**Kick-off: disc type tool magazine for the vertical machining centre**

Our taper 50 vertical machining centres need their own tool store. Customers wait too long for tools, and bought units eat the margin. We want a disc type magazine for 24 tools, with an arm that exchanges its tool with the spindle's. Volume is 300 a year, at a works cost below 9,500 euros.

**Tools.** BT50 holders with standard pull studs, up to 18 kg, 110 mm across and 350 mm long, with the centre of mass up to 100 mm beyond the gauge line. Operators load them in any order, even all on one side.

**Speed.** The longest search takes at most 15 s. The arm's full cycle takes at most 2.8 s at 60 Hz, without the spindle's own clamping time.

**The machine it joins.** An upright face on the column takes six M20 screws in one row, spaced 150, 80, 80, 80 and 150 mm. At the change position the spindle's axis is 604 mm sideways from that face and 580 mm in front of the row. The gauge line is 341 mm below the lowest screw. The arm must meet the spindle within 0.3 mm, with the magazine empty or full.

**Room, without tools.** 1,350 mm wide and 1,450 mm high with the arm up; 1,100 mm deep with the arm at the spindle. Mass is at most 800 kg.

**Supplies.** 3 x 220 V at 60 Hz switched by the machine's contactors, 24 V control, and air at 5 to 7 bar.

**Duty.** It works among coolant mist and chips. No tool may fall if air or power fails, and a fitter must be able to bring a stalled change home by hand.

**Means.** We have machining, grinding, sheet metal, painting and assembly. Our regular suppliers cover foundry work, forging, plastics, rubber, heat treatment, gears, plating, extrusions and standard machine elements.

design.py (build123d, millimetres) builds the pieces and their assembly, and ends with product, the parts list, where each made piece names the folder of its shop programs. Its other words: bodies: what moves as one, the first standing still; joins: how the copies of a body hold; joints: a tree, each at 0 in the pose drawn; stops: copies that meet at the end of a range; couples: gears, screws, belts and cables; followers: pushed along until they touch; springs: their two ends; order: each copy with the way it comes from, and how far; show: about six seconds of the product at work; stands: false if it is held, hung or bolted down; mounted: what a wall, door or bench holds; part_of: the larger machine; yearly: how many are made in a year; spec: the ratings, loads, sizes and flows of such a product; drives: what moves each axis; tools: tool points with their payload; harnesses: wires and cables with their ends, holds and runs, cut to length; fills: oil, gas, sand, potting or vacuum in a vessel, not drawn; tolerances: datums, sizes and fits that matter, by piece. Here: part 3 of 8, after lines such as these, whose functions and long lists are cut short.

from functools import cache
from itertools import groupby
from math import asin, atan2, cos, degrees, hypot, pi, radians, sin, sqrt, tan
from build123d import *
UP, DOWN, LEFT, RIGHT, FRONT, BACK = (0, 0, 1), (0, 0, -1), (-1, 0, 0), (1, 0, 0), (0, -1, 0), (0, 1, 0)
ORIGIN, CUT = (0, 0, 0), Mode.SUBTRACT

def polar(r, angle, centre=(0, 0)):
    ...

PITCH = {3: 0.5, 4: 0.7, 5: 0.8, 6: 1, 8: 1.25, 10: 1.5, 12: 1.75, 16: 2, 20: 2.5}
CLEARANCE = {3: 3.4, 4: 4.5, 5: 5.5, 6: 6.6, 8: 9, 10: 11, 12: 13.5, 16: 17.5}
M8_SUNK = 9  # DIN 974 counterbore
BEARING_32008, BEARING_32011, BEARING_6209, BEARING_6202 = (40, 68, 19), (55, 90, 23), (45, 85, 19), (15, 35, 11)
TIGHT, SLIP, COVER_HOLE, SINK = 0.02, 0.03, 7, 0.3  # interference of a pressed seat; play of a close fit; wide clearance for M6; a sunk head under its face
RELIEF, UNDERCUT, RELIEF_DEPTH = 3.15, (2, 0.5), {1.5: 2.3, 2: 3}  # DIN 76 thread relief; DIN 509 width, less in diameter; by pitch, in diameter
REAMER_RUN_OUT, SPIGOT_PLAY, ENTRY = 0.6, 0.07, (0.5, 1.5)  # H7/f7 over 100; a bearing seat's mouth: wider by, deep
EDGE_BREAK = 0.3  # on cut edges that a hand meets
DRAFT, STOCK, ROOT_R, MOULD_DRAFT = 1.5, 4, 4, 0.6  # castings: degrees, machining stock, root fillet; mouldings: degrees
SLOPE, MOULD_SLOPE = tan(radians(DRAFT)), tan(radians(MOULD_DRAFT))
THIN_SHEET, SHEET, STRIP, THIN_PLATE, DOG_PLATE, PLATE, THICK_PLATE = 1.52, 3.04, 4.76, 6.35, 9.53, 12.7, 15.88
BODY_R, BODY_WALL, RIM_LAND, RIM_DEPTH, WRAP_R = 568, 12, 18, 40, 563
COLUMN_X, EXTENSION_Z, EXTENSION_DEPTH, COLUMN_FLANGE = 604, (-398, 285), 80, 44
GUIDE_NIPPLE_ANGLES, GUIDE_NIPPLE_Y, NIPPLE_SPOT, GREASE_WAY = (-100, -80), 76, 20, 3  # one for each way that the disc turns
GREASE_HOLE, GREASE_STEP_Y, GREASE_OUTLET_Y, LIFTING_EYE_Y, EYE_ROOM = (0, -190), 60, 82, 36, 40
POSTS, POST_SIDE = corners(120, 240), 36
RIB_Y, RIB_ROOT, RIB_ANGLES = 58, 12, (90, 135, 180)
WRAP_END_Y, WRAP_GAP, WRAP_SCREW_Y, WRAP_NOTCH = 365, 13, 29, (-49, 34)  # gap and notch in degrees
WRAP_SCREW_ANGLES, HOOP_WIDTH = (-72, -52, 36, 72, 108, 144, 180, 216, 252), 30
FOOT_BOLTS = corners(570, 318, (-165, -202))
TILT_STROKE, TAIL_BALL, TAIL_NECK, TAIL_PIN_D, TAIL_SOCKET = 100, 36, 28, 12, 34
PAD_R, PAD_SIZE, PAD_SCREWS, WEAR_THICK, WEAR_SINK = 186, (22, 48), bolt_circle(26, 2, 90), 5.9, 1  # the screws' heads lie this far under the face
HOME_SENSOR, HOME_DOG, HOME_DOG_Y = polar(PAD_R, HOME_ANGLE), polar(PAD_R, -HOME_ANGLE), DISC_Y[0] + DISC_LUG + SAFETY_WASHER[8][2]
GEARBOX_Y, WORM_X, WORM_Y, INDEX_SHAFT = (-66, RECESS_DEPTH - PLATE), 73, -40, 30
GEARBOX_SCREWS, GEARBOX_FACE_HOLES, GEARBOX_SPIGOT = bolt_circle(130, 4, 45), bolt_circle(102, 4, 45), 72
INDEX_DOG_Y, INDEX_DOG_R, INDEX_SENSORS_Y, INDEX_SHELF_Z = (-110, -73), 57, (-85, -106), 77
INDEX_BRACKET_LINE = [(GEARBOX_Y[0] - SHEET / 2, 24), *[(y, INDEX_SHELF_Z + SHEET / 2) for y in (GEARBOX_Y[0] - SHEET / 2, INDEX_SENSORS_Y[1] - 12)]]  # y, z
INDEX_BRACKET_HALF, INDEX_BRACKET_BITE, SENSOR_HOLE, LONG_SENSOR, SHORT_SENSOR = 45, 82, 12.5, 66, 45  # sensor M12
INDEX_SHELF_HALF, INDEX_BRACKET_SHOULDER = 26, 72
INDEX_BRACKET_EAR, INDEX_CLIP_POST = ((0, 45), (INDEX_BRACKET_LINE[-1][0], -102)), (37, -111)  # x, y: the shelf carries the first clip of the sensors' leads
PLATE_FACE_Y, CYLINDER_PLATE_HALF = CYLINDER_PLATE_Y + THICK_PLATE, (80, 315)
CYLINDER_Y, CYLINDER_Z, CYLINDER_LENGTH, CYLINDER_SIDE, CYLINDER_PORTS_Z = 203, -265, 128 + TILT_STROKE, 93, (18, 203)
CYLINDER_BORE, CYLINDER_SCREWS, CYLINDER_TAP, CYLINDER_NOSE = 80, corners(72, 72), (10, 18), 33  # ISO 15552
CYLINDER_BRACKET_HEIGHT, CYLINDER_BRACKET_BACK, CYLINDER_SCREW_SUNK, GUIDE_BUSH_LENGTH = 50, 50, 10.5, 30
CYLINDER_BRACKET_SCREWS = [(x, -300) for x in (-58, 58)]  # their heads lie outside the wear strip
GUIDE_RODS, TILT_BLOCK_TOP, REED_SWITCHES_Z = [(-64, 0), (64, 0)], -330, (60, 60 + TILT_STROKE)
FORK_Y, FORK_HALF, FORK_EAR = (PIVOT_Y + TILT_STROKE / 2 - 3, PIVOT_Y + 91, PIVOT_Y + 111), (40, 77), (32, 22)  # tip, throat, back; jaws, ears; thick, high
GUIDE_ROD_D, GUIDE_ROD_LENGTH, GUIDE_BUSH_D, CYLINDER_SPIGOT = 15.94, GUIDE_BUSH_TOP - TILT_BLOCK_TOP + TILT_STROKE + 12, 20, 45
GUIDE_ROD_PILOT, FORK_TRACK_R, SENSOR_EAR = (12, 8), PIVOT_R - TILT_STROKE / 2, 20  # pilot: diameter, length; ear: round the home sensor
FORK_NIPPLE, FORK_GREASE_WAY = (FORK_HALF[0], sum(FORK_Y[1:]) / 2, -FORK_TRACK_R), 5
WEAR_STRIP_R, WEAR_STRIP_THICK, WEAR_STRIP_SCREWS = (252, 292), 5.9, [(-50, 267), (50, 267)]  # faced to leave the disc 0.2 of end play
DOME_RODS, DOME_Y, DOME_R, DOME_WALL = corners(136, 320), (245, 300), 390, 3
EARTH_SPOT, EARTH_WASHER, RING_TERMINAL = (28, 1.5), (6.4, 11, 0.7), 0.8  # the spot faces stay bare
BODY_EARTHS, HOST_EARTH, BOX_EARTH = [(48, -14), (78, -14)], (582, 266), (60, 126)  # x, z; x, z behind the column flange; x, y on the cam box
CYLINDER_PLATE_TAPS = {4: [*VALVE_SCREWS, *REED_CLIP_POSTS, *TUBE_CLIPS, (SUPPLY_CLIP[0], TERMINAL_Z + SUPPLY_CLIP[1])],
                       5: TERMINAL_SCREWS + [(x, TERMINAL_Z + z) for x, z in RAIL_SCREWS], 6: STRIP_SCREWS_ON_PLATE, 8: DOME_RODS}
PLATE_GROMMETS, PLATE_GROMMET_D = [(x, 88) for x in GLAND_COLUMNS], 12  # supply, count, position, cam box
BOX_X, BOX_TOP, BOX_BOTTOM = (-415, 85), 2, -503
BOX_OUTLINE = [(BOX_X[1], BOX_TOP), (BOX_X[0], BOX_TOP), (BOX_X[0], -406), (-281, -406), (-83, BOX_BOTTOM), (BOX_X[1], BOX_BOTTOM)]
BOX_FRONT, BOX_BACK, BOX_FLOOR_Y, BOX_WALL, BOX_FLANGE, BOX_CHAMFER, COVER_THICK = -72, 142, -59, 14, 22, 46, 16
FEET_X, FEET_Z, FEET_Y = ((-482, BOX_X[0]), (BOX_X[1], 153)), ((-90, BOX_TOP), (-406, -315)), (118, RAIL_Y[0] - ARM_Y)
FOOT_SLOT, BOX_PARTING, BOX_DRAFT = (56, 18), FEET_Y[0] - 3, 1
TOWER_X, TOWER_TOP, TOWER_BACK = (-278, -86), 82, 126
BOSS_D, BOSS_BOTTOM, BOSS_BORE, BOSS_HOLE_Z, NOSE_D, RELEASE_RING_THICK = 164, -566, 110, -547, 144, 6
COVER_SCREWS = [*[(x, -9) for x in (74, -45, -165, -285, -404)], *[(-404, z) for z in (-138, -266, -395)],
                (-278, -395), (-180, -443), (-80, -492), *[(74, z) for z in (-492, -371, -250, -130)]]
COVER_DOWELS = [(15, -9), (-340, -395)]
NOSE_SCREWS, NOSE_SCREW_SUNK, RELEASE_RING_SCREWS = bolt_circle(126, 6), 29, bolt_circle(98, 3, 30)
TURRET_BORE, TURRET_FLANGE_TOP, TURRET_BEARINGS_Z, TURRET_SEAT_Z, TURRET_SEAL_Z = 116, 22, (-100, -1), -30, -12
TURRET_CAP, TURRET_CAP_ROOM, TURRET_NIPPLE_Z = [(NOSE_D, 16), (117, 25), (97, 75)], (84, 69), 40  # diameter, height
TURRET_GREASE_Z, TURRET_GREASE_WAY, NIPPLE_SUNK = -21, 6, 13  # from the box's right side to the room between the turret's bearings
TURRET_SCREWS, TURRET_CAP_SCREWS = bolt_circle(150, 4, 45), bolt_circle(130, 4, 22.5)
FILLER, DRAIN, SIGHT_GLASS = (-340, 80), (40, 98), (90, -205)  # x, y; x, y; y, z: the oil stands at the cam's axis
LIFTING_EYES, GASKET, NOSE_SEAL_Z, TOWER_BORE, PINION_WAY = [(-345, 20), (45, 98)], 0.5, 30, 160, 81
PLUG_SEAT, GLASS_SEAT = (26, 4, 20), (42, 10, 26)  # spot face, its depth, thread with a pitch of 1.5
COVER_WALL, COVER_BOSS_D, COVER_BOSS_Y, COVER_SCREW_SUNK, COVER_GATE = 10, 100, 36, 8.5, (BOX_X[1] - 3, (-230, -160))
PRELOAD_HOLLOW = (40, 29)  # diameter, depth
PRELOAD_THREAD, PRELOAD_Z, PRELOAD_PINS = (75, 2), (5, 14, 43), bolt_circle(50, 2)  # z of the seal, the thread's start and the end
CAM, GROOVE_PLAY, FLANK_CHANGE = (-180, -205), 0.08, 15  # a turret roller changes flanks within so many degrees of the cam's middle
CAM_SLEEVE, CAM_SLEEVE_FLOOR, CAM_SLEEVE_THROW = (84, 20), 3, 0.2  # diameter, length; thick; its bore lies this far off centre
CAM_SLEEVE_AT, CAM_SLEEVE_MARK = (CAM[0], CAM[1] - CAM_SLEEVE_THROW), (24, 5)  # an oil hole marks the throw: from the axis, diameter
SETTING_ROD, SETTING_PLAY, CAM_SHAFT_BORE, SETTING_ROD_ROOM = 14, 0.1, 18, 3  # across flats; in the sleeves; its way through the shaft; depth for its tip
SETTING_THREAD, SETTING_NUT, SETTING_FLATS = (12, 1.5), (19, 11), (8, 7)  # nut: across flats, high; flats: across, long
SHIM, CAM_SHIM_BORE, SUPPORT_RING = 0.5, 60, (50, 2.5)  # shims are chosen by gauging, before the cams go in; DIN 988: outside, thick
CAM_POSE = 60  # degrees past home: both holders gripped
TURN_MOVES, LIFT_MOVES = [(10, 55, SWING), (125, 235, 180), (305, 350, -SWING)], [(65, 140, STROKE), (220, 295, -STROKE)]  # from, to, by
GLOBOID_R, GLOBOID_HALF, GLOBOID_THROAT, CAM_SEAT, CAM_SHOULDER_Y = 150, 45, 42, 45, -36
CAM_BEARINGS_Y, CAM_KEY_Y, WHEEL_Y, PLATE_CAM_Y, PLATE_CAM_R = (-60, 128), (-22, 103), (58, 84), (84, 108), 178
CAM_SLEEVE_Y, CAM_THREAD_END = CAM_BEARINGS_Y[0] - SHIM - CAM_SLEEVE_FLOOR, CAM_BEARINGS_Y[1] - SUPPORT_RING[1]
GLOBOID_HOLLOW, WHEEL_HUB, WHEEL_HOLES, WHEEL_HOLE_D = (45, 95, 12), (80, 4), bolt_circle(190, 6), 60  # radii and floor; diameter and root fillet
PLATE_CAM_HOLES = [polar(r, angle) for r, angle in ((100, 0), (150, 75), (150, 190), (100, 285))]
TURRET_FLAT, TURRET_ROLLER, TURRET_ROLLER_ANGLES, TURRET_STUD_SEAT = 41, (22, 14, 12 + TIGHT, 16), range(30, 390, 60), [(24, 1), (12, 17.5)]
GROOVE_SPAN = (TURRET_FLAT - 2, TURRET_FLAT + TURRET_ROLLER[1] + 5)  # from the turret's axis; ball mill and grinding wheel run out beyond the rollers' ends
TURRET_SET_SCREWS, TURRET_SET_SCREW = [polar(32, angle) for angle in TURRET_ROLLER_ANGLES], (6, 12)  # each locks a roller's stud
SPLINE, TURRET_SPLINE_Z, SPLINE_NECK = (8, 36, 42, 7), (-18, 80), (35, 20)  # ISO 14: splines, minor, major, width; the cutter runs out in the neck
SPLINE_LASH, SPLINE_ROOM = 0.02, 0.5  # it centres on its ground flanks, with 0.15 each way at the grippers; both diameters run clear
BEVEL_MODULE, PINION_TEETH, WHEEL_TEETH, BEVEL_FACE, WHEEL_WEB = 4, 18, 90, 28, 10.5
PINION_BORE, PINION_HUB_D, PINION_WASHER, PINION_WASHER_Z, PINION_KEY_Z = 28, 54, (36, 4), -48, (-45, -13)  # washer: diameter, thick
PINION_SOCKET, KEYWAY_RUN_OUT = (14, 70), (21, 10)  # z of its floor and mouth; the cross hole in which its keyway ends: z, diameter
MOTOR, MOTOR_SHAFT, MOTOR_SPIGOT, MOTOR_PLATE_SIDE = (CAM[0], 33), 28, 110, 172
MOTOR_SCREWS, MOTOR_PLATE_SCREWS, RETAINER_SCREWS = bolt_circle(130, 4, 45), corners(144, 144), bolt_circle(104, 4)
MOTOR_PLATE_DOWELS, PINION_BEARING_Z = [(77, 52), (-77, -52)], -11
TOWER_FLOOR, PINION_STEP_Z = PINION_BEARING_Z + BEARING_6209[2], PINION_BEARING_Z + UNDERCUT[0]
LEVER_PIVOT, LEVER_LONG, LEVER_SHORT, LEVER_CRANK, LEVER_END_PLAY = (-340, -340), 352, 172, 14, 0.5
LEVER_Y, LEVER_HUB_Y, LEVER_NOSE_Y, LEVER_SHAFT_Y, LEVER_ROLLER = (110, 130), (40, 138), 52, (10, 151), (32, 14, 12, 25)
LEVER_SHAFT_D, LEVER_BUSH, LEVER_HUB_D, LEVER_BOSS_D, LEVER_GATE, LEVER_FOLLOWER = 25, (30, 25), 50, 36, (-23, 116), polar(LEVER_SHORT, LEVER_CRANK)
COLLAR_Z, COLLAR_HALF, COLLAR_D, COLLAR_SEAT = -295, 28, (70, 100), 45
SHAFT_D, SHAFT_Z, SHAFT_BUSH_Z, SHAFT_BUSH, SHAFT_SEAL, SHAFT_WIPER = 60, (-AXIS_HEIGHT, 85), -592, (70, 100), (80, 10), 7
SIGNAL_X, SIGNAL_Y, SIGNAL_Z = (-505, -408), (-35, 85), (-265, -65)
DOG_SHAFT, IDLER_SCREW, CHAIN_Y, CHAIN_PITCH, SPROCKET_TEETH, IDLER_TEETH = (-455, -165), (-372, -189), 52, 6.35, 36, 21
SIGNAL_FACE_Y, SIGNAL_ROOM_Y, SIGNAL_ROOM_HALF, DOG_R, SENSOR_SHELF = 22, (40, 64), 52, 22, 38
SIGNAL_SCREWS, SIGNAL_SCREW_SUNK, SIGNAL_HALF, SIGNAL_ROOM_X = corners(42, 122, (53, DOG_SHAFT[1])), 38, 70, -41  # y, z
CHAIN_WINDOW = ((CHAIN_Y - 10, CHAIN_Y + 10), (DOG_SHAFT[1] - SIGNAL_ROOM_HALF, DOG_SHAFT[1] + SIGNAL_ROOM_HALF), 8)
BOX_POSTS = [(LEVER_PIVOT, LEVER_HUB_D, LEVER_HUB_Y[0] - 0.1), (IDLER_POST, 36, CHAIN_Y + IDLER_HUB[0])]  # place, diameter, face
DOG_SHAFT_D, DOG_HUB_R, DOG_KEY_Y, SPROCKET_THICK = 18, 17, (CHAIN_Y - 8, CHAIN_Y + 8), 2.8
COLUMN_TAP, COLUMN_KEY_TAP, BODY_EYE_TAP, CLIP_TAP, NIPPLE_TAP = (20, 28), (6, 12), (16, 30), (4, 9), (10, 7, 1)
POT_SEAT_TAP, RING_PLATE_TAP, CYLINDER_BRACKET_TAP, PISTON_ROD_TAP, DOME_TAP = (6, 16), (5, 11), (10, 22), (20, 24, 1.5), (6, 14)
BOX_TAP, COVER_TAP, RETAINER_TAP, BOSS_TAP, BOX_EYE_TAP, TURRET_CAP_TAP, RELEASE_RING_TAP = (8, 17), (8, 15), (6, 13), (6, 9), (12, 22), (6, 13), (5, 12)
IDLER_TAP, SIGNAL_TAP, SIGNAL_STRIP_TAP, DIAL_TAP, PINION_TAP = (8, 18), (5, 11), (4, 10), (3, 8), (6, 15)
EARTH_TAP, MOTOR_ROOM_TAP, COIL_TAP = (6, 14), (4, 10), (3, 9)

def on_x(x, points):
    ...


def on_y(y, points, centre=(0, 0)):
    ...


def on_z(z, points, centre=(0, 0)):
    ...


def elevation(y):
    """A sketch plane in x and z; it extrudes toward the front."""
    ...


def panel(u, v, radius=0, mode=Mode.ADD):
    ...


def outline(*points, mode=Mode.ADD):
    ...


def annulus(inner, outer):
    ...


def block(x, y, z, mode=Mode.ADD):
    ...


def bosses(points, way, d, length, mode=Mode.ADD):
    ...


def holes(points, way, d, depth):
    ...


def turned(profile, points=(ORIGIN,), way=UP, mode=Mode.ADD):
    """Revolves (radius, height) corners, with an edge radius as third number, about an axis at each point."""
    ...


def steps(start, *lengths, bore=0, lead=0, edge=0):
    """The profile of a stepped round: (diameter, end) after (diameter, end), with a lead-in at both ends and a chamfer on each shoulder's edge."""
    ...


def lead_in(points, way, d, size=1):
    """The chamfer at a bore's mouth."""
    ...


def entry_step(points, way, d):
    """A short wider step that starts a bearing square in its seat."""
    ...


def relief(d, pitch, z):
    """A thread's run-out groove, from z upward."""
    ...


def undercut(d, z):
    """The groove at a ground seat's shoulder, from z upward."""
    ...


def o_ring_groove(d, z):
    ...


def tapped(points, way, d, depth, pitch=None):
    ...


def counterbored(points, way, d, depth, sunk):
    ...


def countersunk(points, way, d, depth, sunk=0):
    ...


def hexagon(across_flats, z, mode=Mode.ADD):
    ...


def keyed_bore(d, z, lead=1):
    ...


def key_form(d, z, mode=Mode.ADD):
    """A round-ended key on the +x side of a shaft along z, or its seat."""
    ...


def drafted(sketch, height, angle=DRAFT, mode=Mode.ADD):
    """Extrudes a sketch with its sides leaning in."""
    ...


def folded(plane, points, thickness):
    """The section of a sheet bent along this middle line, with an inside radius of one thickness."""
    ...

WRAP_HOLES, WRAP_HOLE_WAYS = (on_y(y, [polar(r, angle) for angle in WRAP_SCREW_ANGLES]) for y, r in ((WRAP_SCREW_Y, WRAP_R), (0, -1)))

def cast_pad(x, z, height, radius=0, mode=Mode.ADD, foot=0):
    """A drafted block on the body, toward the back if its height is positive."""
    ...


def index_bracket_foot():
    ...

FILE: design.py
@cache
def make_index_sensor_bracket():
    with BuildPart() as angle:
        with BuildSketch(elevation(GEARBOX_Y[0])):
            outline(*index_bracket_foot())
        extrude(amount=SHEET)
        extrude(folded(Plane.YZ, INDEX_BRACKET_LINE, SHEET), INDEX_SHELF_HALF, both=True)
        block(*INDEX_BRACKET_EAR, (INDEX_SHELF_Z, INDEX_SHELF_Z + SHEET))
        holes(on_z(INDEX_SHELF_Z, [INDEX_CLIP_POST]), UP, CLIP_TAP[0], SHEET)
        holes([(0, GEARBOX_Y[0], 0)], FRONT, INDEX_BRACKET_BITE, SHEET)
        holes(on_y(GEARBOX_Y[0], GEARBOX_FACE_HOLES[:2]), FRONT, CLEARANCE[6], SHEET)
        holes([(0, y, INDEX_SHELF_Z) for y in INDEX_SENSORS_Y], UP, SENSOR_HOLE, SHEET)
    return angle.part


# ---- Tilt unit and covers

@cache
def make_cylinder_plate():
    with BuildPart() as plate:
        with BuildSketch(elevation(THICK_PLATE)) as blank:
            Rectangle(2 * CYLINDER_PLATE_HALF[0], 2 * CYLINDER_PLATE_HALF[1])
            chamfer(blank.vertices(), 5)
            panel((0, HOME_SENSOR[0] + SENSOR_EAR), (HOME_SENSOR[1] - SENSOR_EAR, HOME_SENSOR[1] + SENSOR_EAR), 10)
        extrude(amount=THICK_PLATE)
        holes(on_y(0, POSTS), BACK, CLEARANCE[12], THICK_PLATE)
        holes(on_y(0, [HOME_SENSOR]), BACK, SENSOR_HOLE, THICK_PLATE)
        countersunk(on_y(0, CYLINDER_BRACKET_SCREWS), BACK, 10, THICK_PLATE, SINK)
        holes(on_y(0, PLATE_GROMMETS), BACK, PLATE_GROMMET_D, THICK_PLATE)
        for d, points in CYLINDER_PLATE_TAPS.items():
            holes(on_y(0, points), BACK, d, THICK_PLATE)
    return plate.part


@cache
def make_wear_strip():
    with BuildPart() as strip:
        with BuildSketch(elevation(0)):
            annulus(*WEAR_STRIP_R)
            panel((-75, 75), (0, WEAR_STRIP_R[1] + 1), mode=Mode.INTERSECT)
        extrude(amount=WEAR_STRIP_THICK)
        countersunk(on_y(-WEAR_STRIP_THICK, WEAR_STRIP_SCREWS), BACK, 6, WEAR_STRIP_THICK, WEAR_SINK)
    return strip.part


@cache
def make_cylinder_bracket():  # takes the front of an ISO 15552 cylinder, bore 80
    sole, height = PLATE_FACE_Y - CYLINDER_Y, CYLINDER_BRACKET_HEIGHT
    with BuildPart() as mount:
        block((-CYLINDER_PLATE_HALF[0], CYLINDER_PLATE_HALF[0]), (sole, CYLINDER_BRACKET_BACK), (-height, 0))
        holes([ORIGIN], DOWN, CYLINDER_SPIGOT, height)
        holes(on_z(0, GUIDE_RODS), DOWN, GUIDE_BUSH_D, height)
        counterbored(on_z(-height, CYLINDER_SCREWS), UP, CYLINDER_TAP[0], height, CYLINDER_SCREW_SUNK)
        tapped([(x, sole, z - CYLINDER_Z) for x, z in CYLINDER_BRACKET_SCREWS], BACK, *CYLINDER_BRACKET_TAP)
    return mount.part


@cache
def make_tilt_block():  # raised, about the disc's axis
    track, half = FORK_TRACK_R, TAIL_BALL / 2 + 0.15
    (tip, throat, back), (jaw, ear) = FORK_Y, FORK_HALF
    with BuildPart() as fork:
        with BuildSketch(elevation(CYLINDER_Y + FORK_EAR[0] / 2)) as ears:
            panel((-jaw, jaw), (-track, TILT_BLOCK_TOP))
            panel((-ear, ear), (TILT_BLOCK_TOP - FORK_EAR[1], TILT_BLOCK_TOP))
            fillet(ears.vertices().group_by(Axis.Y)[1].filter_by_position(Axis.X, -jaw, jaw), 10)
        extrude(amount=FORK_EAR[0])
        block((-jaw, jaw), (tip, back), (-track - 34, TILT_BLOCK_TOP))
        with BuildSketch(elevation(throat)):  # the tail rollers' way, flared at both ends
            annulus(track - half, track + half)
            for r, flare in ((track - half, -2.5), (track + half, 2.5)):
                for side in (1, -1):
                    outline(*[(side * x, -sqrt(radius ** 2 - x ** 2)) for x, radius in ((jaw - 8, r), (jaw + 2, r + flare), (jaw + 2, track), (jaw - 8, track))])
        extrude(amount=throat - tip, mode=CUT)
        tapped([(0, CYLINDER_Y, TILT_BLOCK_TOP)], DOWN, *PISTON_ROD_TAP)
        turned(steps(0, GUIDE_ROD_PILOT, (GUIDE_ROD_PILOT[0] - 0.2, GUIDE_ROD_PILOT[1] + REAMER_RUN_OUT), (10, FORK_EAR[1])),
               on_z(TILT_BLOCK_TOP, GUIDE_RODS, (0, CYLINDER_Y)), DOWN, CUT)
        turned(steps(0, NIPPLE_TAP[:2], (NIPPLE_TAP[0] - NIPPLE_TAP[2], jaw + FORK_GREASE_WAY)), [FORK_NIPPLE], LEFT, CUT)  # grease for the jaws
        holes([(0, throat, -track)], BACK, FORK_GREASE_WAY, FORK_NIPPLE[1] - throat)
    return fork.part


@cache
def make_guide_rod():  # its pilot centres it in the tilt block; M10 behind that
    pilot, length = GUIDE_ROD_PILOT
    with BuildPart() as rod:
        turned(steps(-FORK_EAR[1], (10, 1 - length), (pilot - TIGHT / 2, 0), (GUIDE_ROD_D, GUIDE_ROD_LENGTH), lead=1))
        relief(10, PITCH[10], 1 - length - RELIEF)
        for side in (1, -1):
            block(sorted((side * 6.5, side * 9)), (-9, 9), (GUIDE_ROD_LENGTH - 10, GUIDE_ROD_LENGTH), CUT)
    return rod.part


@cache
def make_dome_rod():
    length = DOME_Y[1] - PLATE_FACE_Y
    with BuildPart() as rod:
        hexagon(14, (0, length))
        turned([(0, -14), (3, -14), (4, -13), (4, -2.5), (3, -2.5), (3, 0), (0, 0)])
        tapped([(0, 0, length)], DOWN, *DOME_TAP)
    return rod.part


def dome_profile(grow):
    """The dome's section this far outside its inner face."""
    height = DOME_Y[1] - DOME_Y[0]
    return [(0, 0), (DOME_R + grow, 0), (DOME_R - 2 + grow, 20 + 0.7 * grow, 12 + grow), (DOME_R - 90 + 0.2 * grow, height + grow, 60 + grow), (0, height + grow)]


@cache
def make_dome():
    with BuildPart() as dome:
        turned(dome_profile(DOME_WALL))
        turned(dome_profile(0), mode=CUT)
        holes(on_z(DOME_Y[1] - DOME_Y[0], DOME_RODS), UP, COVER_HOLE, DOME_WALL)
    return dome.part


def wrap_band(inner, thickness, width):
    """A rolled band at the wrap's free edge, open where the tools swing down."""
    with BuildSketch(elevation(WRAP_END_Y), mode=Mode.PRIVATE) as band:
        annulus(inner, inner + thickness)
        outline((0, 0), polar(COLUMN_X, -90 - WRAP_GAP), polar(COLUMN_X, WRAP_GAP - 90), mode=CUT)
    rolled = extrude(band.sketch, width)
    chamfer(rolled.edges().filter_by(lambda edge: edge.length > 2 * thickness), EDGE_BREAK)


@cache
def make_wrap_hoop():  # keeps the wrap's free edge round
    with BuildPart() as hoop:
        wrap_band(WRAP_R + THIN_SHEET, SHEET, HOOP_WIDTH)
    return hoop.part

@cache
def make_wrap_cover():
    with BuildPart() as wrap:
        wrap_band(WRAP_R, THIN_SHEET, WRAP_END_Y - RIM_LAND - 0.5)
        with BuildSketch(elevation(EXTENSION_DEPTH + 3)):
            outline((0, 0), *[polar(2 * BODY_R, angle) for angle in WRAP_NOTCH])
        extrude(amount=EXTENSION_DEPTH, mode=CUT)
        holes(on_y(WRAP_SCREW_Y, [polar(BODY_R, angle) for angle in WRAP_SCREW_ANGLES]), WRAP_HOLE_WAYS, COVER_HOLE, 10)
        block((-EYE_ROOM / 2, EYE_ROOM / 2), (0, LIFTING_EYE_Y + EYE_ROOM / 2), (0, BODY_R), CUT)
    return wrap.part


# ---- Cam laws and tooth forms

def travelled(angle, moves, law):
    turns, angle = divmod(angle, 360)
    return sum(by * (turns + law(min(max((angle - start) / (end - start), 0), 1))) for start, end, by in moves)


def arm_angle(cam_angle):
    """Cycloidal; degrees from park."""
    return travelled(cam_angle, TURN_MOVES, lambda t: t - sin(2 * pi * t) / (2 * pi))


def arm_drop(cam_angle):
    """Harmonic; millimetres from the top."""
    return travelled(cam_angle, LIFT_MOVES, lambda t: (1 - cos(pi * t)) / 2)


def globoid_sections(roller, cam_angles):
    """The corners of the room that one turret roller sweeps in the cam: each flank is ruled along the roller's line of contact.

    The play lies on the outer flank only, so that two rollers pinch the tapered rib between them.
    """
    (root, tip), half = GROOVE_SPAN, (TURRET_ROLLER[0] + GROOVE_PLAY) / 2
    sections = []
    for angle in cam_angles:
        lean, rate = radians(roller + arm_angle(angle)), (arm_angle(angle + 0.01) - arm_angle(angle - 0.01)) / 0.02
        pressure = {s: atan2(s * rate, -CAM[0] - s * cos(lean)) for s in (root, tip)}
        reach, aside = half / cos((pressure[tip] - pressure[root]) / 2), GROOVE_PLAY / 2 * min(max(degrees(lean) / FLANK_CHANGE, -1), 1)
        section = []
        for s, side in ((root, 1), (tip, 1), (tip, -1), (root, -1)):
            normal = Vector(sin(lean) * cos(pressure[s]), sin(pressure[s]), cos(lean) * cos(pressure[s]))
            section.append((Vector(-CAM[0] - s * cos(lean), 0, s * sin(lean)) + normal * (side * reach + aside)).rotate(Axis.Z, CAM_POSE - angle))
        sections.append(section)
    return sections


def globoid_runs():
    """Each roller's angle at home, with the cam angles through which it is engaged."""
    return [(roller, list(angles)) for roller in (-90, -30, 30) for engaged, angles in groupby(range(-360, 360), lambda a: abs(roller + arm_angle(a)) < 76) if engaged]


def globoid_groove(roller, cam_angles):
    sections = globoid_sections(roller, cam_angles)
    rails = [Edge.make_spline(list(points), parameters=cam_angles) for points in zip(*sections)]
    walls = [Face.make_surface_from_curves(rails[k - 1], rails[k]) for k in range(4)]
    ends = [Face.make_surface_from_curves(Edge.make_line(a, b), Edge.make_line(d, c)) for a, b, c, d in (sections[0], sections[-1])]
    return Solid(Shell(walls + ends)).fix()


def lift_track(cam_angle):
    """Where the lever's follower lies on the plate cam."""
    lever = degrees(asin((COLLAR_Z - arm_drop(cam_angle) - LEVER_PIVOT[1]) / LEVER_LONG))
    x, z = polar(LEVER_SHORT, lever + LEVER_CRANK, LEVER_PIVOT)
    return Vector(x - CAM[0], CAM[1] - z).rotate(Axis.Z, CAM_POSE - cam_angle)


def lift_flank(offset):
    return [lift_track(a) + (lift_track(a + 0.01) - lift_track(a - 0.01)).normalized().rotate(Axis.Z, 90) * offset for a in range(0, 360, 2)]


def bevel_point(teeth, mate, height, toe=False):
    """(radius, distance from the apex) at this height over the pitch cone, at the heel or the toe."""
    cone, length = atan2(teeth, mate), BEVEL_MODULE * hypot(teeth, mate) / 2
    share = 1 - BEVEL_FACE / length * toe
    return share * (length * sin(cone) + height * cos(cone)), share * (length * cos(cone) - height * sin(cone))


def bevel_flank(teeth, mate):
    """A gap's flank at the heel, 20 degrees, with 0.25 of backlash in the pair: (height over the pitch cone, half width) at the foot and at three points of its arc."""
    m = BEVEL_MODULE
    pitch_r = m * teeth / 2 / cos(atan2(teeth, mate))
    base_r = pitch_r * cos(radians(20))
    flank = []
    for r in (max(base_r, pitch_r - m), pitch_r, pitch_r + 1.2 * m):
        roll = sqrt(max((r / base_r) ** 2 - 1, 0))
        half = (pi * m / 4 + 0.06) / pitch_r + roll - atan2(roll, 1) - tan(radians(20)) + radians(20)
        flank.append((r * cos(half) - pitch_r, r * sin(half)))
    return [(-1.25 * m, flank[0][1] - 0.4), *flank]


def bevel_plane(teeth, mate, share):
    """The plane of a gap's section, at this share of the way from the apex to the heel."""
    cone, (r, z) = atan2(teeth, mate), bevel_point(teeth, mate, 0)
    return Plane((share * r, 0, share * z), x_dir=(cos(cone), 0, -sin(cone)), z_dir=(sin(cone), 0, cos(cone)))


def bevel_gap(teeth, mate):
    """One gap of a straight bevel gear."""
    with BuildPart(mode=Mode.PRIVATE) as gap:
        for share in (0.8, 1.03):
            with BuildSketch(bevel_plane(teeth, mate, share)):
                left, right = ([(share * h, share * w * side) for h, w in bevel_flank(teeth, mate)] for side in (1, -1))
                with BuildLine():
                    Polyline(left[1], left[0], right[0], right[1])
                    ThreePointArc(*right[1:])
                    Line(right[3], left[3])
                    ThreePointArc(*left[:0:-1])
                make_face()
        loft(ruled=True)
    return gap.part


def sprocket_r(teeth):
    return CHAIN_PITCH / 2 / sin(pi / teeth)


def sprocket_teeth(teeth):
    """The toothed plate for ANSI 25 chain, centred on z = 0."""
    with BuildSketch(mode=Mode.PRIVATE) as plate:
        Circle(sprocket_r(teeth) + 1.6)
        with PolarLocations(sprocket_r(teeth), teeth):
            Circle(1.7, mode=CUT)
            outline((-0.7, -1.5), (2, -2.9), (2, 2.9), (-0.7, 1.5), mode=CUT)
    extrude(plate.sketch, SPROCKET_THICK / 2, both=True)


def spline_section(z, play=0, thinner=0):
    """play: in the diameters; thinner: across a spline's flanks."""
    count, minor, major, width = SPLINE
    with BuildSketch(Plane.XY.offset(z), mode=Mode.PRIVATE) as section:
        with PolarLocations(major / 2, count):
            Rectangle(major - minor + 4, width - thinner)
        Circle((major - play) / 2, mode=Mode.INTERSECT)
        Circle((minor - play) / 2)
    return section.sketch


# ---- Cam box

BOX_SEATS = [((0, 0, BOX_TOP), DOWN, TURRET_BORE, BOX_TOP - TURRET_SEAT_Z + 3), ((0, 0, BOSS_BOTTOM), UP, BOSS_BORE, 84),
             (on_y(BOX_POSTS[0][2], [LEVER_PIVOT])[0], FRONT, LEVER_SHAFT_D, BOX_POSTS[0][2] - LEVER_SHAFT_Y[0])]  # mouth, way, diameter, depth
OIL_PORTS = [((*FILLER, BOX_TOP), DOWN, PLUG_SEAT), ((*DRAIN, BOX_BOTTOM), UP, PLUG_SEAT), ((BOX_X[1], *SIGHT_GLASS), LEFT, GLASS_SEAT)]
COVER_POSTS = [(CAM, COVER_BOSS_D, CAM_BEARINGS_Y[1] - BOX_BACK), (LEVER_PIVOT, LEVER_HUB_D, LEVER_HUB_Y[1] + LEVER_END_PLAY - BOX_BACK)]  # place, diameter, face
PRELOAD_Y = CAM_BEARINGS_Y[1] + BEARING_32008[2] + CAM_SLEEVE_FLOOR
SETTING_ROD_Y = (CAM_SLEEVE_Y - SETTING_ROD_ROOM + 1, PRELOAD_Y + PRELOAD_Z[2] + SETTING_NUT[1] + 1 + SETTING_FLATS[1])
COVER_SEAT_Y = PRELOAD_Y + 1 - BOX_BACK  # the floor of the rear sleeve's seat


def box_plan(y, inset=0, radius=0):
    with BuildSketch(elevation(y), mode=Mode.PRIVATE) as plan:
        outline(*BOX_OUTLINE)
        if inset:
            offset(amount=-inset, kind=Kind.INTERSECTION)
            fillet(plan.vertices(), radius)
    return plan.sketch


def box_corner(size):
    """Cuts the front left edge away."""
    with BuildSketch(Plane.XY.offset(BOX_BOTTOM), mode=Mode.PRIVATE) as corner:
        outline((BOX_X[0], BOX_FRONT), (BOX_X[0] + size, BOX_FRONT), (BOX_X[0], BOX_FRONT + size))
    extrude(corner.sketch, TOWER_TOP - BOX_BOTTOM, mode=CUT)


def cast_bosses(points, way, d, length, mode=Mode.ADD):
    """Drafted; d at the root."""
    turned([(0, 0), (d / 2, 0), (d / 2 - SLOPE * length, length), (0, length)], points, way, mode)


@cache
def cam_housing_form():  # the outside; it parts at the feet's faces
    depth, over = BOX_PARTING - BOX_FRONT, 2 * STOCK
    with BuildPart() as form:
        for reach in (depth, BOX_PARTING - BOX_BACK - STOCK):
            drafted(box_plan(BOX_PARTING), reach, BOX_DRAFT)
        for x, z, reaches in (((TOWER_X[0], TOWER_X[1] + over), (-over, TOWER_TOP + STOCK + 1.5), (depth, BOX_PARTING - TOWER_BACK)),
                              ((TOWER_X[1] - over, BOX_X[1]), (-over, BOX_TOP + over), (depth,)),  # the turret housing's pad
                              ((BOX_X[0] - over, 0), (SIGNAL_Z[0] + 26, SIGNAL_Z[1] - 26), (BOX_PARTING - SIGNAL_FACE_Y + 2,)),  # the signal housing's pad
                              *[(x, z, (BOX_PARTING - FEET_Y[1] - STOCK,)) for x in ((FEET_X[0][0], BOX_X[0] + 3), (BOX_X[1] - 3, FEET_X[1][1])) for z in FEET_Z]):
            with BuildSketch(elevation(BOX_PARTING), mode=Mode.PRIVATE) as plan:
                panel(x, z)
            for reach in reaches:
                drafted(plan.sketch, reach, BOX_DRAFT)
        with BuildSketch(Plane.XY.offset(BOSS_BOTTOM - STOCK)):
            Circle(BOSS_D / 2)
            panel((-BOSS_D, BOSS_D), (-BOSS_D, BOX_FRONT), mode=CUT)
        extrude(amount=BOX_BOTTOM - BOSS_BOTTOM + over + STOCK)
        box_corner(BOX_CHAMFER)
    return form.part


@cache
def cam_housing_core():  # the oil room with its posts, pads and ribs
    flange = BOX_BACK - BOX_FLANGE
    with BuildPart() as core:
        drafted(box_plan(flange, BOX_WALL, 12), flange - BOX_FLOOR_Y, BOX_DRAFT)
        box_corner(BOX_CHAMFER + 20)
        cast_bosses(on_y(BOX_FLOOR_Y, [CAM]), BACK, COVER_BOSS_D, -GLOBOID_HALF - BOX_FLOOR_Y, CUT)
        for (x, z), d, face in BOX_POSTS:
            height = face + STOCK - BOX_FLOOR_Y
            cast_bosses([(x, BOX_FLOOR_Y, z)], BACK, d + 2 * SLOPE * height, height, CUT)
            cast_pad((BOX_X[0], x), (z - 8, z + 8), height - 2 * STOCK, mode=CUT, foot=BOX_FLOOR_Y)
        cast_pad((-78, BOX_X[1]), (TURRET_SEAT_Z - 2, BOX_TOP), 76 - BOX_FLOOR_Y, 10, CUT, BOX_FLOOR_Y)
        for end in (0, -1):
            fillet(core.faces().sort_by(Axis.Y)[end].edges(), ROOT_R)
        cast_bosses(on_z(BOX_TOP, [MOTOR]), DOWN, 124, 20, CUT)
        cast_bosses(on_x(BOX_X[1], [SIGHT_GLASS]), LEFT, 56, 24, CUT)
        cast_bosses(on_z(BOX_TOP, LIFTING_EYES), DOWN, 32, 38, CUT)
        extrude(box_plan(flange, BOX_FLANGE, 10), -BOX_FLANGE - STOCK)
        # Cored holes for the turret, the nose and the pinion
        bosses([(0, 0, TURRET_SEAT_Z - 10)], UP, TURRET_BORE - 2 * STOCK, 60)
        bosses([(0, 0, BOSS_BOTTOM - STOCK)], UP, BOSS_BORE - 2 * STOCK, 100)
        turned(steps(TURRET_SEAT_Z, (PINION_WAY - 2 * STOCK, TOWER_FLOOR + STOCK), (TOWER_BORE - 2 * STOCK, TOWER_TOP + 3 * STOCK)), on_z(0, [MOTOR]))
    return core.part


@cache
def make_cam_housing():
    (left, right), over, plate_z = BOX_X, 3 * STOCK, TOWER_TOP - THICK_PLATE
    with BuildPart() as housing:
        add(cam_housing_form())
        add(cam_housing_core(), mode=CUT)
        # Machined faces: cover, feet, tower, both pads, nose boss and posts
        block(BOX_X, (BOX_BACK, FEET_Y[1] + over), (BOX_BOTTOM, BOX_TOP), CUT)
        for x in FEET_X:
            for y in ((BOX_FRONT, FEET_Y[0]), (FEET_Y[1], FEET_Y[1] + over)):
                block(x, y, (BOX_BOTTOM, BOX_TOP), CUT)
        block(TOWER_X, (BOX_FRONT, BOX_BACK), (TOWER_TOP, TOWER_TOP + over), CUT)
        block((TOWER_X[1], right), (BOX_FRONT, BOX_BACK), (BOX_TOP, TOWER_TOP + over), CUT)
        holes([(0, 0, BOSS_BOTTOM)], DOWN, 2 * BOSS_D, over)
        for place, d, face in BOX_POSTS:
            holes(on_y(face, [place]), BACK, d + over, over)
        with BuildSketch(elevation(FEET_Y[1])):
            with Locations(*FOOT_BOLTS):
                SlotOverall(*FOOT_SLOT)
        extrude(amount=FEET_Y[1] - FEET_Y[0], mode=CUT)
        # Tower
        with BuildSketch(Plane.XY.offset(TOWER_TOP)):
            with Locations(MOTOR):
                RectangleRounded(MOTOR_PLATE_SIDE + 1, MOTOR_PLATE_SIDE + 1, 12)
        extrude(amount=-THICK_PLATE, mode=CUT)
        turned(steps(TURRET_SEAT_Z, (PINION_WAY, PINION_BEARING_Z), (BEARING_6209[1], TOWER_FLOOR), (TOWER_BORE, TOWER_TOP)), on_z(0, [MOTOR]), mode=CUT)
        entry_step(on_z(TOWER_FLOOR, [MOTOR]), DOWN, BEARING_6209[1])
        tapped(on_z(TOWER_FLOOR, RETAINER_SCREWS, MOTOR), DOWN, *RETAINER_TAP)
        tapped(on_z(plate_z, MOTOR_PLATE_SCREWS, MOTOR), DOWN, *BOX_TAP)
        holes(on_z(plate_z, MOTOR_PLATE_DOWELS, MOTOR), DOWN, 8, 15)
        # Seats and threads
        for mouth, way, d, depth in BOX_SEATS:
            holes([mouth], way, d, depth)
            lead_in([mouth], way, d)
        holes(on_y(-GLOBOID_HALF, [CAM_SLEEVE_AT]), FRONT, CAM_SLEEVE[0], -GLOBOID_HALF - CAM_SLEEVE_Y)
        entry_step(on_y(-GLOBOID_HALF, [CAM_SLEEVE_AT]), FRONT, CAM_SLEEVE[0])
        holes(on_y(CAM_SLEEVE_Y, [CAM_SLEEVE_AT]), FRONT, CAM_SHAFT_BORE, SETTING_ROD_ROOM)
        with BuildSketch(Plane.YZ.offset(left)):
            panel(*CHAIN_WINDOW)
        extrude(amount=BOX_FLANGE, mode=CUT)
        tapped([(0, BOX_FRONT, BOSS_HOLE_Z)], BACK, *BOSS_TAP)
        tapped(on_z(BOX_TOP, LIFTING_EYES), DOWN, *BOX_EYE_TAP)
        holes(on_z(BOX_TOP, [BOX_EARTH]), DOWN, *EARTH_SPOT)
        tapped(on_z(BOX_TOP, [BOX_EARTH]), DOWN, *EARTH_TAP)
        tapped(on_z(BOX_TOP, TURRET_SCREWS), DOWN, *BOX_TAP)
        tapped(on_z(BOSS_BOTTOM, NOSE_SCREWS), UP, *BOX_TAP)
        tapped(on_y(BOX_BACK, COVER_SCREWS), FRONT, *COVER_TAP)
        holes(on_y(BOX_BACK, COVER_DOWELS), FRONT, 8, 15)
        tapped(on_y(BOX_POSTS[1][2], [IDLER_SCREW]), FRONT, *IDLER_TAP)
        holes(on_x(left, SIGNAL_SCREWS), RIGHT, 6, BOX_FLANGE)
        turned(steps(0, (NIPPLE_SPOT, NIPPLE_SUNK), (NIPPLE_TAP[0], NIPPLE_SUNK + NIPPLE_TAP[1]), (NIPPLE_TAP[0] - NIPPLE_TAP[2], right - TURRET_BORE / 2 + 1)),
               [(right, 0, TURRET_GREASE_Z)], LEFT, CUT)
        for mouth, way, (spot, sunk, d) in OIL_PORTS:
            turned(steps(0, (spot, sunk), (d, sunk + BOX_WALL + 1)), [mouth], way, CUT)
    return housing.part


@cache
def cover_casting():  # parts at the outer face
    face = GASKET - STOCK
    with BuildPart() as cover:
        drafted(box_plan(COVER_THICK, 1, 8), COVER_THICK - face)
        with BuildSketch(elevation(face), mode=Mode.PRIVATE) as bays:
            outline(*BOX_OUTLINE)
            offset(amount=-BOX_FLANGE - 2, kind=Kind.INTERSECTION)
            with Locations(CAM):
                with PolarLocations(0, 6, degrees(atan2(LEVER_PIVOT[1] - CAM[1], LEVER_PIVOT[0] - CAM[0]))):
                    panel((0, 500), (-RIB_ROOT / 2, RIB_ROOT / 2), mode=CUT)
            for place, d, _ in COVER_POSTS:
                with Locations(place):
                    Circle(d / 2 + STOCK, mode=CUT)
            fillet(bays.vertices(), 8)
        drafted(bays.sketch, face + COVER_WALL - COVER_THICK, mode=CUT)
        fillet(cover.faces().filter_by(Plane.XZ).group_by(Axis.Y)[1].edges(), ROOT_R)
        for place, d, top in COVER_POSTS:
            cast_bosses(on_y(face, [place]), FRONT, d, face - top + STOCK)
        turned([(0, 0), (COVER_BOSS_D / 2 + 8, 0), (COVER_BOSS_D / 2 + 8, COVER_THICK), (COVER_BOSS_D / 2 + 1, COVER_THICK, ROOT_R), (COVER_BOSS_D / 2, COVER_BOSS_Y + STOCK),
                (0, COVER_BOSS_Y + STOCK)], on_y(0, [CAM]), BACK)
        holes(on_y(COVER_BOSS_Y + STOCK, [CAM]), FRONT, BEARING_32008[1] - 2 * STOCK, COVER_BOSS_D)
    return cover.part


def cover_bore(thread):
    """The seat of the preload plug's O-ring with its lead-in, a relief, and the plug's thread."""
    seal, face = BEARING_32008[1] / 2, COVER_POSTS[0][2]
    root, groove = PRELOAD_Y + PRELOAD_Z[1] - BOX_BACK, PRELOAD_THREAD[0] / 2 + 0.25
    return [(0, face), (seal, face), (seal, root - RELIEF - 2), (seal + 1, root - RELIEF),
            (groove, root - RELIEF), (groove, root), (thread / 2, root), (thread / 2, COVER_BOSS_Y), (0, COVER_BOSS_Y)]


@cache
def make_main_cover():
    with BuildPart() as cover:
        add(cover_casting())
        with BuildSketch(elevation(GASKET)):
            outline(*BOX_OUTLINE)
            for place, d, _ in COVER_POSTS:
                with Locations(place):
                    Circle(d / 2 + 1, mode=CUT)
        extrude(amount=STOCK, mode=CUT)
        for place, d, top in COVER_POSTS:
            holes(on_y(top, [place]), FRONT, d + 2 * STOCK, STOCK)
        holes(on_y(COVER_BOSS_Y, [CAM]), BACK, 2 * COVER_BOSS_D, STOCK)
        block((COVER_GATE[0], BOX_X[1]), (0, COVER_THICK), COVER_GATE[1], CUT)  # where the gate was
        turned(cover_bore(PRELOAD_THREAD[0]), on_y(0, [CAM_SLEEVE_AT]), BACK, CUT)
        holes(on_y(COVER_POSTS[0][2], [CAM_SLEEVE_AT]), BACK, CAM_SLEEVE[0], COVER_SEAT_Y - COVER_POSTS[0][2])
        entry_step(on_y(COVER_POSTS[0][2], [CAM_SLEEVE_AT]), BACK, CAM_SLEEVE[0])
        holes(on_y(LEVER_SHAFT_Y[1] - BOX_BACK + LEVER_END_PLAY, [LEVER_PIVOT]), FRONT, LEVER_SHAFT_D, 20)
        lead_in(on_y(COVER_POSTS[1][2], [LEVER_PIVOT]), BACK, LEVER_SHAFT_D)
        counterbored(on_y(COVER_THICK, COVER_SCREWS), FRONT, 8, COVER_THICK, COVER_SCREW_SUNK)
        holes(on_y(0, COVER_DOWELS), BACK, 8, COVER_THICK)
    return cover.part


@cache
def make_cover_gasket():
    with BuildPart() as gasket:
        extrude(box_plan(GASKET, 1, 8), GASKET)
        extrude(box_plan(GASKET, BOX_FLANGE, 8), GASKET, mode=CUT)
        holes(on_y(0, COVER_SCREWS + COVER_DOWELS), BACK, CLEARANCE[8], GASKET)
    return gasket.part


@cache
def make_eccentric_sleeve():  # a cup round each cam bearing; the setting rod turns both alike
    (outside, length), (mark_r, mark_d) = CAM_SLEEVE, CAM_SLEEVE_MARK
    with BuildPart() as cup:
        turned(steps(0, (outside - SLIP, length), lead=0.5))
        holes([(CAM_SLEEVE_THROW, 0, length)], DOWN, BEARING_32008[1], length - CAM_SLEEVE_FLOOR)
        lead_in([(CAM_SLEEVE_THROW, 0, length)], DOWN, BEARING_32008[1])
        hexagon(SETTING_ROD + SETTING_PLAY, (0, CAM_SLEEVE_FLOOR), CUT)
        holes([(mark_r, 0, 0)], UP, mark_d, CAM_SLEEVE_FLOOR)
    return cup.part


@cache
def make_setting_rod():  # turned from outside the closed box until the turret's rollers pinch the cam's rib; its nut clamps it to the preload plug
    (tip, end), (d, pitch), (across, flats), shoulder = SETTING_ROD_Y, SETTING_THREAD, SETTING_FLATS, PRELOAD_Y + PRELOAD_HOLLOW[1]
    with BuildPart() as rod:
        hexagon(SETTING_ROD, (tip, shoulder))
        turned(steps(tip, (CAM_SHAFT_BORE, end), lead=2.5), mode=Mode.INTERSECT)
        turned(steps(shoulder - 1, (d, end), lead=1))
        relief(d, pitch, shoulder)
        for side in (1, -1):
            block(sorted((side * across / 2, side * d)), (-d, d), (end - flats, end), CUT)
    return rod.part


@cache
def make_preload_plug():  # M75 x 2; it bears on the rear sleeve's floor, over the cup
    (seal, start, end), cup = PRELOAD_Z, BEARING_32008[1]
    with BuildPart() as plug:
        turned(steps(0, (cup - 0.1, start), (PRELOAD_THREAD[0], end), lead=1, edge=1))
        o_ring_groove(cup, seal)
        holes([ORIGIN], UP, cup - 10, 2)
        holes([ORIGIN], UP, *PRELOAD_HOLLOW)
        holes([ORIGIN], UP, SETTING_THREAD[0] + 2 * SETTING_PLAY, end)
        holes(on_z(end, PRELOAD_PINS), DOWN, 6, 7)
    return plug.part


@cache
def make_cam_shaft():  # hollow for the setting rod; M45 x 1.5 behind the plate cam
    journal, width, (front, back) = BEARING_32008[0] + TIGHT, BEARING_32008[2], CAM_BEARINGS_Y
    ends = front + 1, back + width - 1  # clear of the sleeves' floors
    with BuildPart() as shaft:
        turned(steps(ends[0], (journal, front + width), (52, CAM_SHOULDER_Y), (CAM_SEAT, CAM_THREAD_END), (journal, ends[1]), bore=CAM_SHAFT_BORE, lead=1, edge=1))
        lead_in([(0, 0, end) for end in ends], [UP, DOWN], CAM_SHAFT_BORE)
        for d, z in ((journal, front + width - UNDERCUT[0]), (CAM_SEAT, CAM_SHOULDER_Y), (journal, CAM_THREAD_END)):
            undercut(d, z)
        relief(CAM_SEAT, 1.5, PLATE_CAM_Y[1] - 1 - RELIEF)
        key_form(CAM_SEAT, CAM_KEY_Y, CUT)
    return shaft.part


@cache
def make_globoidal_cam():
    grooves = [globoid_groove(*run) for run in globoid_runs()]
    with BuildPart() as cam:
        with BuildSketch(Plane.XZ):
            panel((0, GLOBOID_R), (-GLOBOID_HALF, GLOBOID_HALF))
            panel((0, GLOBOID_HOLLOW[1]), (-GLOBOID_HALF, CAM_SHOULDER_Y), mode=CUT)
            panel(GLOBOID_HOLLOW[:2], (GLOBOID_HOLLOW[2], GLOBOID_HALF), mode=CUT)
            with Locations((-CAM[0], 0)):
                Circle(GLOBOID_THROAT, mode=CUT)
        revolve(axis=Axis.Z)
        for groove in grooves:
            add(groove, mode=CUT)
        with BuildSketch(Plane.XZ.rotated((0, 0, -40))):  # outer flanks relieved in the grip dwell, where the turret is lowered in
            for side in (1, -1):
                panel((137, GLOBOID_R + 2), sorted((side * 24, side * 38)))
        revolve(axis=Axis.Z, revolution_arc=44, mode=CUT)
        keyed_bore(CAM_SEAT, (CAM_SHOULDER_Y, GLOBOID_HALF))
    return cam.part


@cache
def make_plate_cam():
    thick, half = PLATE_CAM_Y[1] - PLATE_CAM_Y[0], (LEVER_ROLLER[0] + GROOVE_PLAY) / 2
    with BuildPart() as cam:
        turned(steps(0, (2 * PLATE_CAM_R, thick), lead=1))
        with BuildSketch(Plane.XY.offset(thick)):
            for flank, mode in ((half, Mode.ADD), (-half, CUT)):
                with BuildLine():
                    Spline(*lift_flank(flank), periodic=True)
                make_face(mode=mode)
        extrude(amount=-LEVER_ROLLER[1], mode=CUT)
        keyed_bore(CAM_SEAT, (0, thick))
        holes(on_z(0, PLATE_CAM_HOLES), UP, 8, thick)  # M8, for the puller
    return cam.part


@cache
def make_bevel_wheel():  # about its apex
    pair, m, (hub_d, root) = (WHEEL_TEETH, PINION_TEETH), BEVEL_MODULE, WHEEL_HUB
    hub, back = (y - MOTOR[1] for y in WHEEL_Y)
    heel, toe = bevel_point(*pair, -1.5 * m), bevel_point(*pair, m, True)
    with BuildPart() as wheel:
        turned([(0, hub), (hub_d / 2, hub), (hub_d / 2, back - WHEEL_WEB, root), (toe[0], back - WHEEL_WEB), toe, bevel_point(*pair, m), heel, (heel[0], back), (0, back)])
        gap = bevel_gap(*pair)
        with PolarLocations(0, WHEEL_TEETH, -90):
            add(gap, mode=CUT)
        keyed_bore(CAM_SEAT, (hub, back))
        holes(on_z(hub, WHEEL_HOLES), UP, WHEEL_HOLE_D, back - hub)
    return wheel.part


@cache
def make_bevel_pinion():  # about its apex
    pair, m, recess = (PINION_TEETH, WHEEL_TEETH), BEVEL_MODULE, PINION_WASHER[0] / 2 + 0.5
    heel, toe = bevel_point(*pair, -1.5 * m), bevel_point(*pair, -1.5 * m, True)
    face, back = (z - CAM[1] for z in (PINION_WASHER_Z, PINION_BEARING_Z - SHIM))
    with BuildPart() as pinion:
        turned([(0, face), (recess, face), (recess, toe[1]), toe, bevel_point(*pair, m, True), bevel_point(*pair, m), heel, *steps(heel[1], (PINION_HUB_D, back))[1:]])
        gap = bevel_gap(*pair)
        with PolarLocations(0, PINION_TEETH, 90 + 180 / PINION_TEETH):
            add(gap, mode=CUT)
        keyed_bore(PINION_BORE, (face, back))
    return pinion.part


@cache
def make_pinion_shaft():  # its screw clamps pinion, shim and bearing against the shoulder; the motor's shaft stands in its socket
    (floor, top), (run_out_z, run_out), journal, end = PINION_SOCKET, KEYWAY_RUN_OUT, BEARING_6209[0], PINION_WASHER_Z + 1
    with BuildPart() as shaft:
        turned(steps(end, (PINION_BORE, PINION_STEP_Z), (journal + TIGHT / 2, TOWER_FLOOR), (PINION_HUB_D, top), lead=1, edge=1))
        undercut(journal, TOWER_FLOOR - UNDERCUT[0])
        undercut(PINION_BORE, PINION_STEP_Z - UNDERCUT[0])
        key_form(PINION_BORE, PINION_KEY_Z, CUT)
        tapped([(0, 0, end)], UP, *PINION_TAP)
        holes([(0, 0, floor)], UP, MOTOR_SHAFT, run_out_z - floor)
        keyed_bore(MOTOR_SHAFT, (run_out_z, top), lead=0)
        lead_in([(0, 0, top)], DOWN, MOTOR_SHAFT)
        holes([(0, 0, run_out_z)], RIGHT, run_out, PINION_HUB_D)
    return shaft.part


@cache
def make_bearing_retainer():
    with BuildPart() as ring:
        turned(steps(0, (122, STRIP), bore=77))
        holes(on_z(0, RETAINER_SCREWS), UP, CLEARANCE[6], STRIP)
    return ring.part


@cache
def make_motor_plate():
    with BuildPart() as plate:
        with BuildSketch():
            RectangleRounded(MOTOR_PLATE_SIDE, MOTOR_PLATE_SIDE, 12)
            Circle(MOTOR_SPIGOT / 2, mode=CUT)
        extrude(amount=THICK_PLATE)
        countersunk(on_z(0, MOTOR_SCREWS), UP, 8, THICK_PLATE, SINK)
        countersunk(on_z(THICK_PLATE, MOTOR_PLATE_SCREWS), DOWN, 8, THICK_PLATE, SINK)
        holes(on_z(0, MOTOR_PLATE_DOWELS), UP, 8, THICK_PLATE)
    return plate.part

@cache
def make_turret():  # about the rollers' plane; M55 x 2 at the top
    (journal, _, width), (bottom, spline_top) = BEARING_32011, TURRET_SPLINE_Z
    shoulder, nut_z = TURRET_BEARINGS_Z[0] - CAM[1], TURRET_FLANGE_TOP - CAM[1]
    with BuildPart() as turret:
        turned(steps(bottom, (2 * TURRET_FLAT, -bottom), (66, shoulder), (journal + TIGHT, shoulder + width), (journal, nut_z + 24), lead=1, edge=1))
        undercut(journal, shoulder)
        relief(journal, 2, nut_z - 1 - RELIEF)
        holes([(0, 0, spline_top)], UP, SPLINE[2] + 1, nut_z)
        extrude(spline_section(bottom), spline_top - bottom, mode=CUT)
        lead_in([(0, 0, bottom)], UP, SPLINE[1], 4)
        for angle in TURRET_ROLLER_ANGLES:
            turned(steps(0, *TURRET_STUD_SEAT), [(*polar(TURRET_FLAT, angle), 0)], (*polar(-1, angle), 0), CUT)
        holes(on_z(bottom, TURRET_SET_SCREWS), UP, TURRET_SET_SCREW[0], -bottom)
    return turret.part


@cache
def make_turret_housing():
    (_, seat, width), (lower, upper) = BEARING_32011, TURRET_BEARINGS_Z
    with BuildPart() as housing:
        turned(steps(lower, (108, TURRET_SEAT_Z), (TURRET_BORE - SPIGOT_PLAY, BOX_TOP), (2 * BOX_X[1], TURRET_FLANGE_TOP), lead=0.5, edge=1))
        block((-60, 60), (-100, BOX_FRONT), (BOX_TOP, TURRET_FLANGE_TOP), CUT)
        o_ring_groove(TURRET_BORE, TURRET_SEAL_Z)
        turned(steps(lower, (seat - TIGHT, lower + width), (seat - 8, upper), (seat - TIGHT, upper + width)), mode=CUT)  # N7
        lead_in([(0, 0, lower), (0, 0, TURRET_FLANGE_TOP)], [UP, DOWN], seat - TIGHT)
        holes([(0, 0, TURRET_GREASE_Z)], RIGHT, TURRET_GREASE_WAY, TURRET_BORE)
        counterbored(on_z(TURRET_FLANGE_TOP, TURRET_SCREWS), DOWN, 8, TURRET_FLANGE_TOP - BOX_TOP, M8_SUNK)
        tapped(on_z(TURRET_FLANGE_TOP, TURRET_CAP_SCREWS), DOWN, *TURRET_CAP_TAP)
    return housing.part


@cache
def make_turret_cap():
    flange = TURRET_CAP[0][1]
    with BuildPart() as cap:
        turned(steps(0, *TURRET_CAP, lead=0.5, edge=0.5))
        holes([ORIGIN], UP, *TURRET_CAP_ROOM)
        holes([(0, 0, TURRET_NIPPLE_Z)], BACK, 10, NOSE_D)  # M10 x 1: grease for the upper bearing and the spline
        counterbored(on_z(flange, TURRET_CAP_SCREWS), DOWN, 6, flange, 7)
    return cap.part


@cache
def make_output_shaft():
    shoulder, nut_z, (neck, run_out) = COLLAR_Z - COLLAR_HALF, COLLAR_Z + COLLAR_HALF, SPLINE_NECK
    foot = nut_z + 12 + run_out
    with BuildPart() as shaft:
        # Spline, neck, M45 x 1.5 and the collar's seat
        extrude(spline_section(foot, SPLINE_ROOM, SPLINE_LASH), SHAFT_Z[1] - foot)
        turned(steps(foot, (SPLINE[2] + 1, SHAFT_Z[1]), lead=3), mode=Mode.INTERSECT)
        turned(steps(SHAFT_Z[0], (SHAFT_D - SLIP, shoulder), (COLLAR_SEAT - SLIP, nut_z - 1), (COLLAR_SEAT, foot - run_out), lead=1, edge=1))
        bosses([(0, 0, foot)], DOWN, neck, run_out)
        undercut(COLLAR_SEAT, shoulder)
        relief(COLLAR_SEAT, 1.5, nut_z - 1 - RELIEF)
    return shaft.part
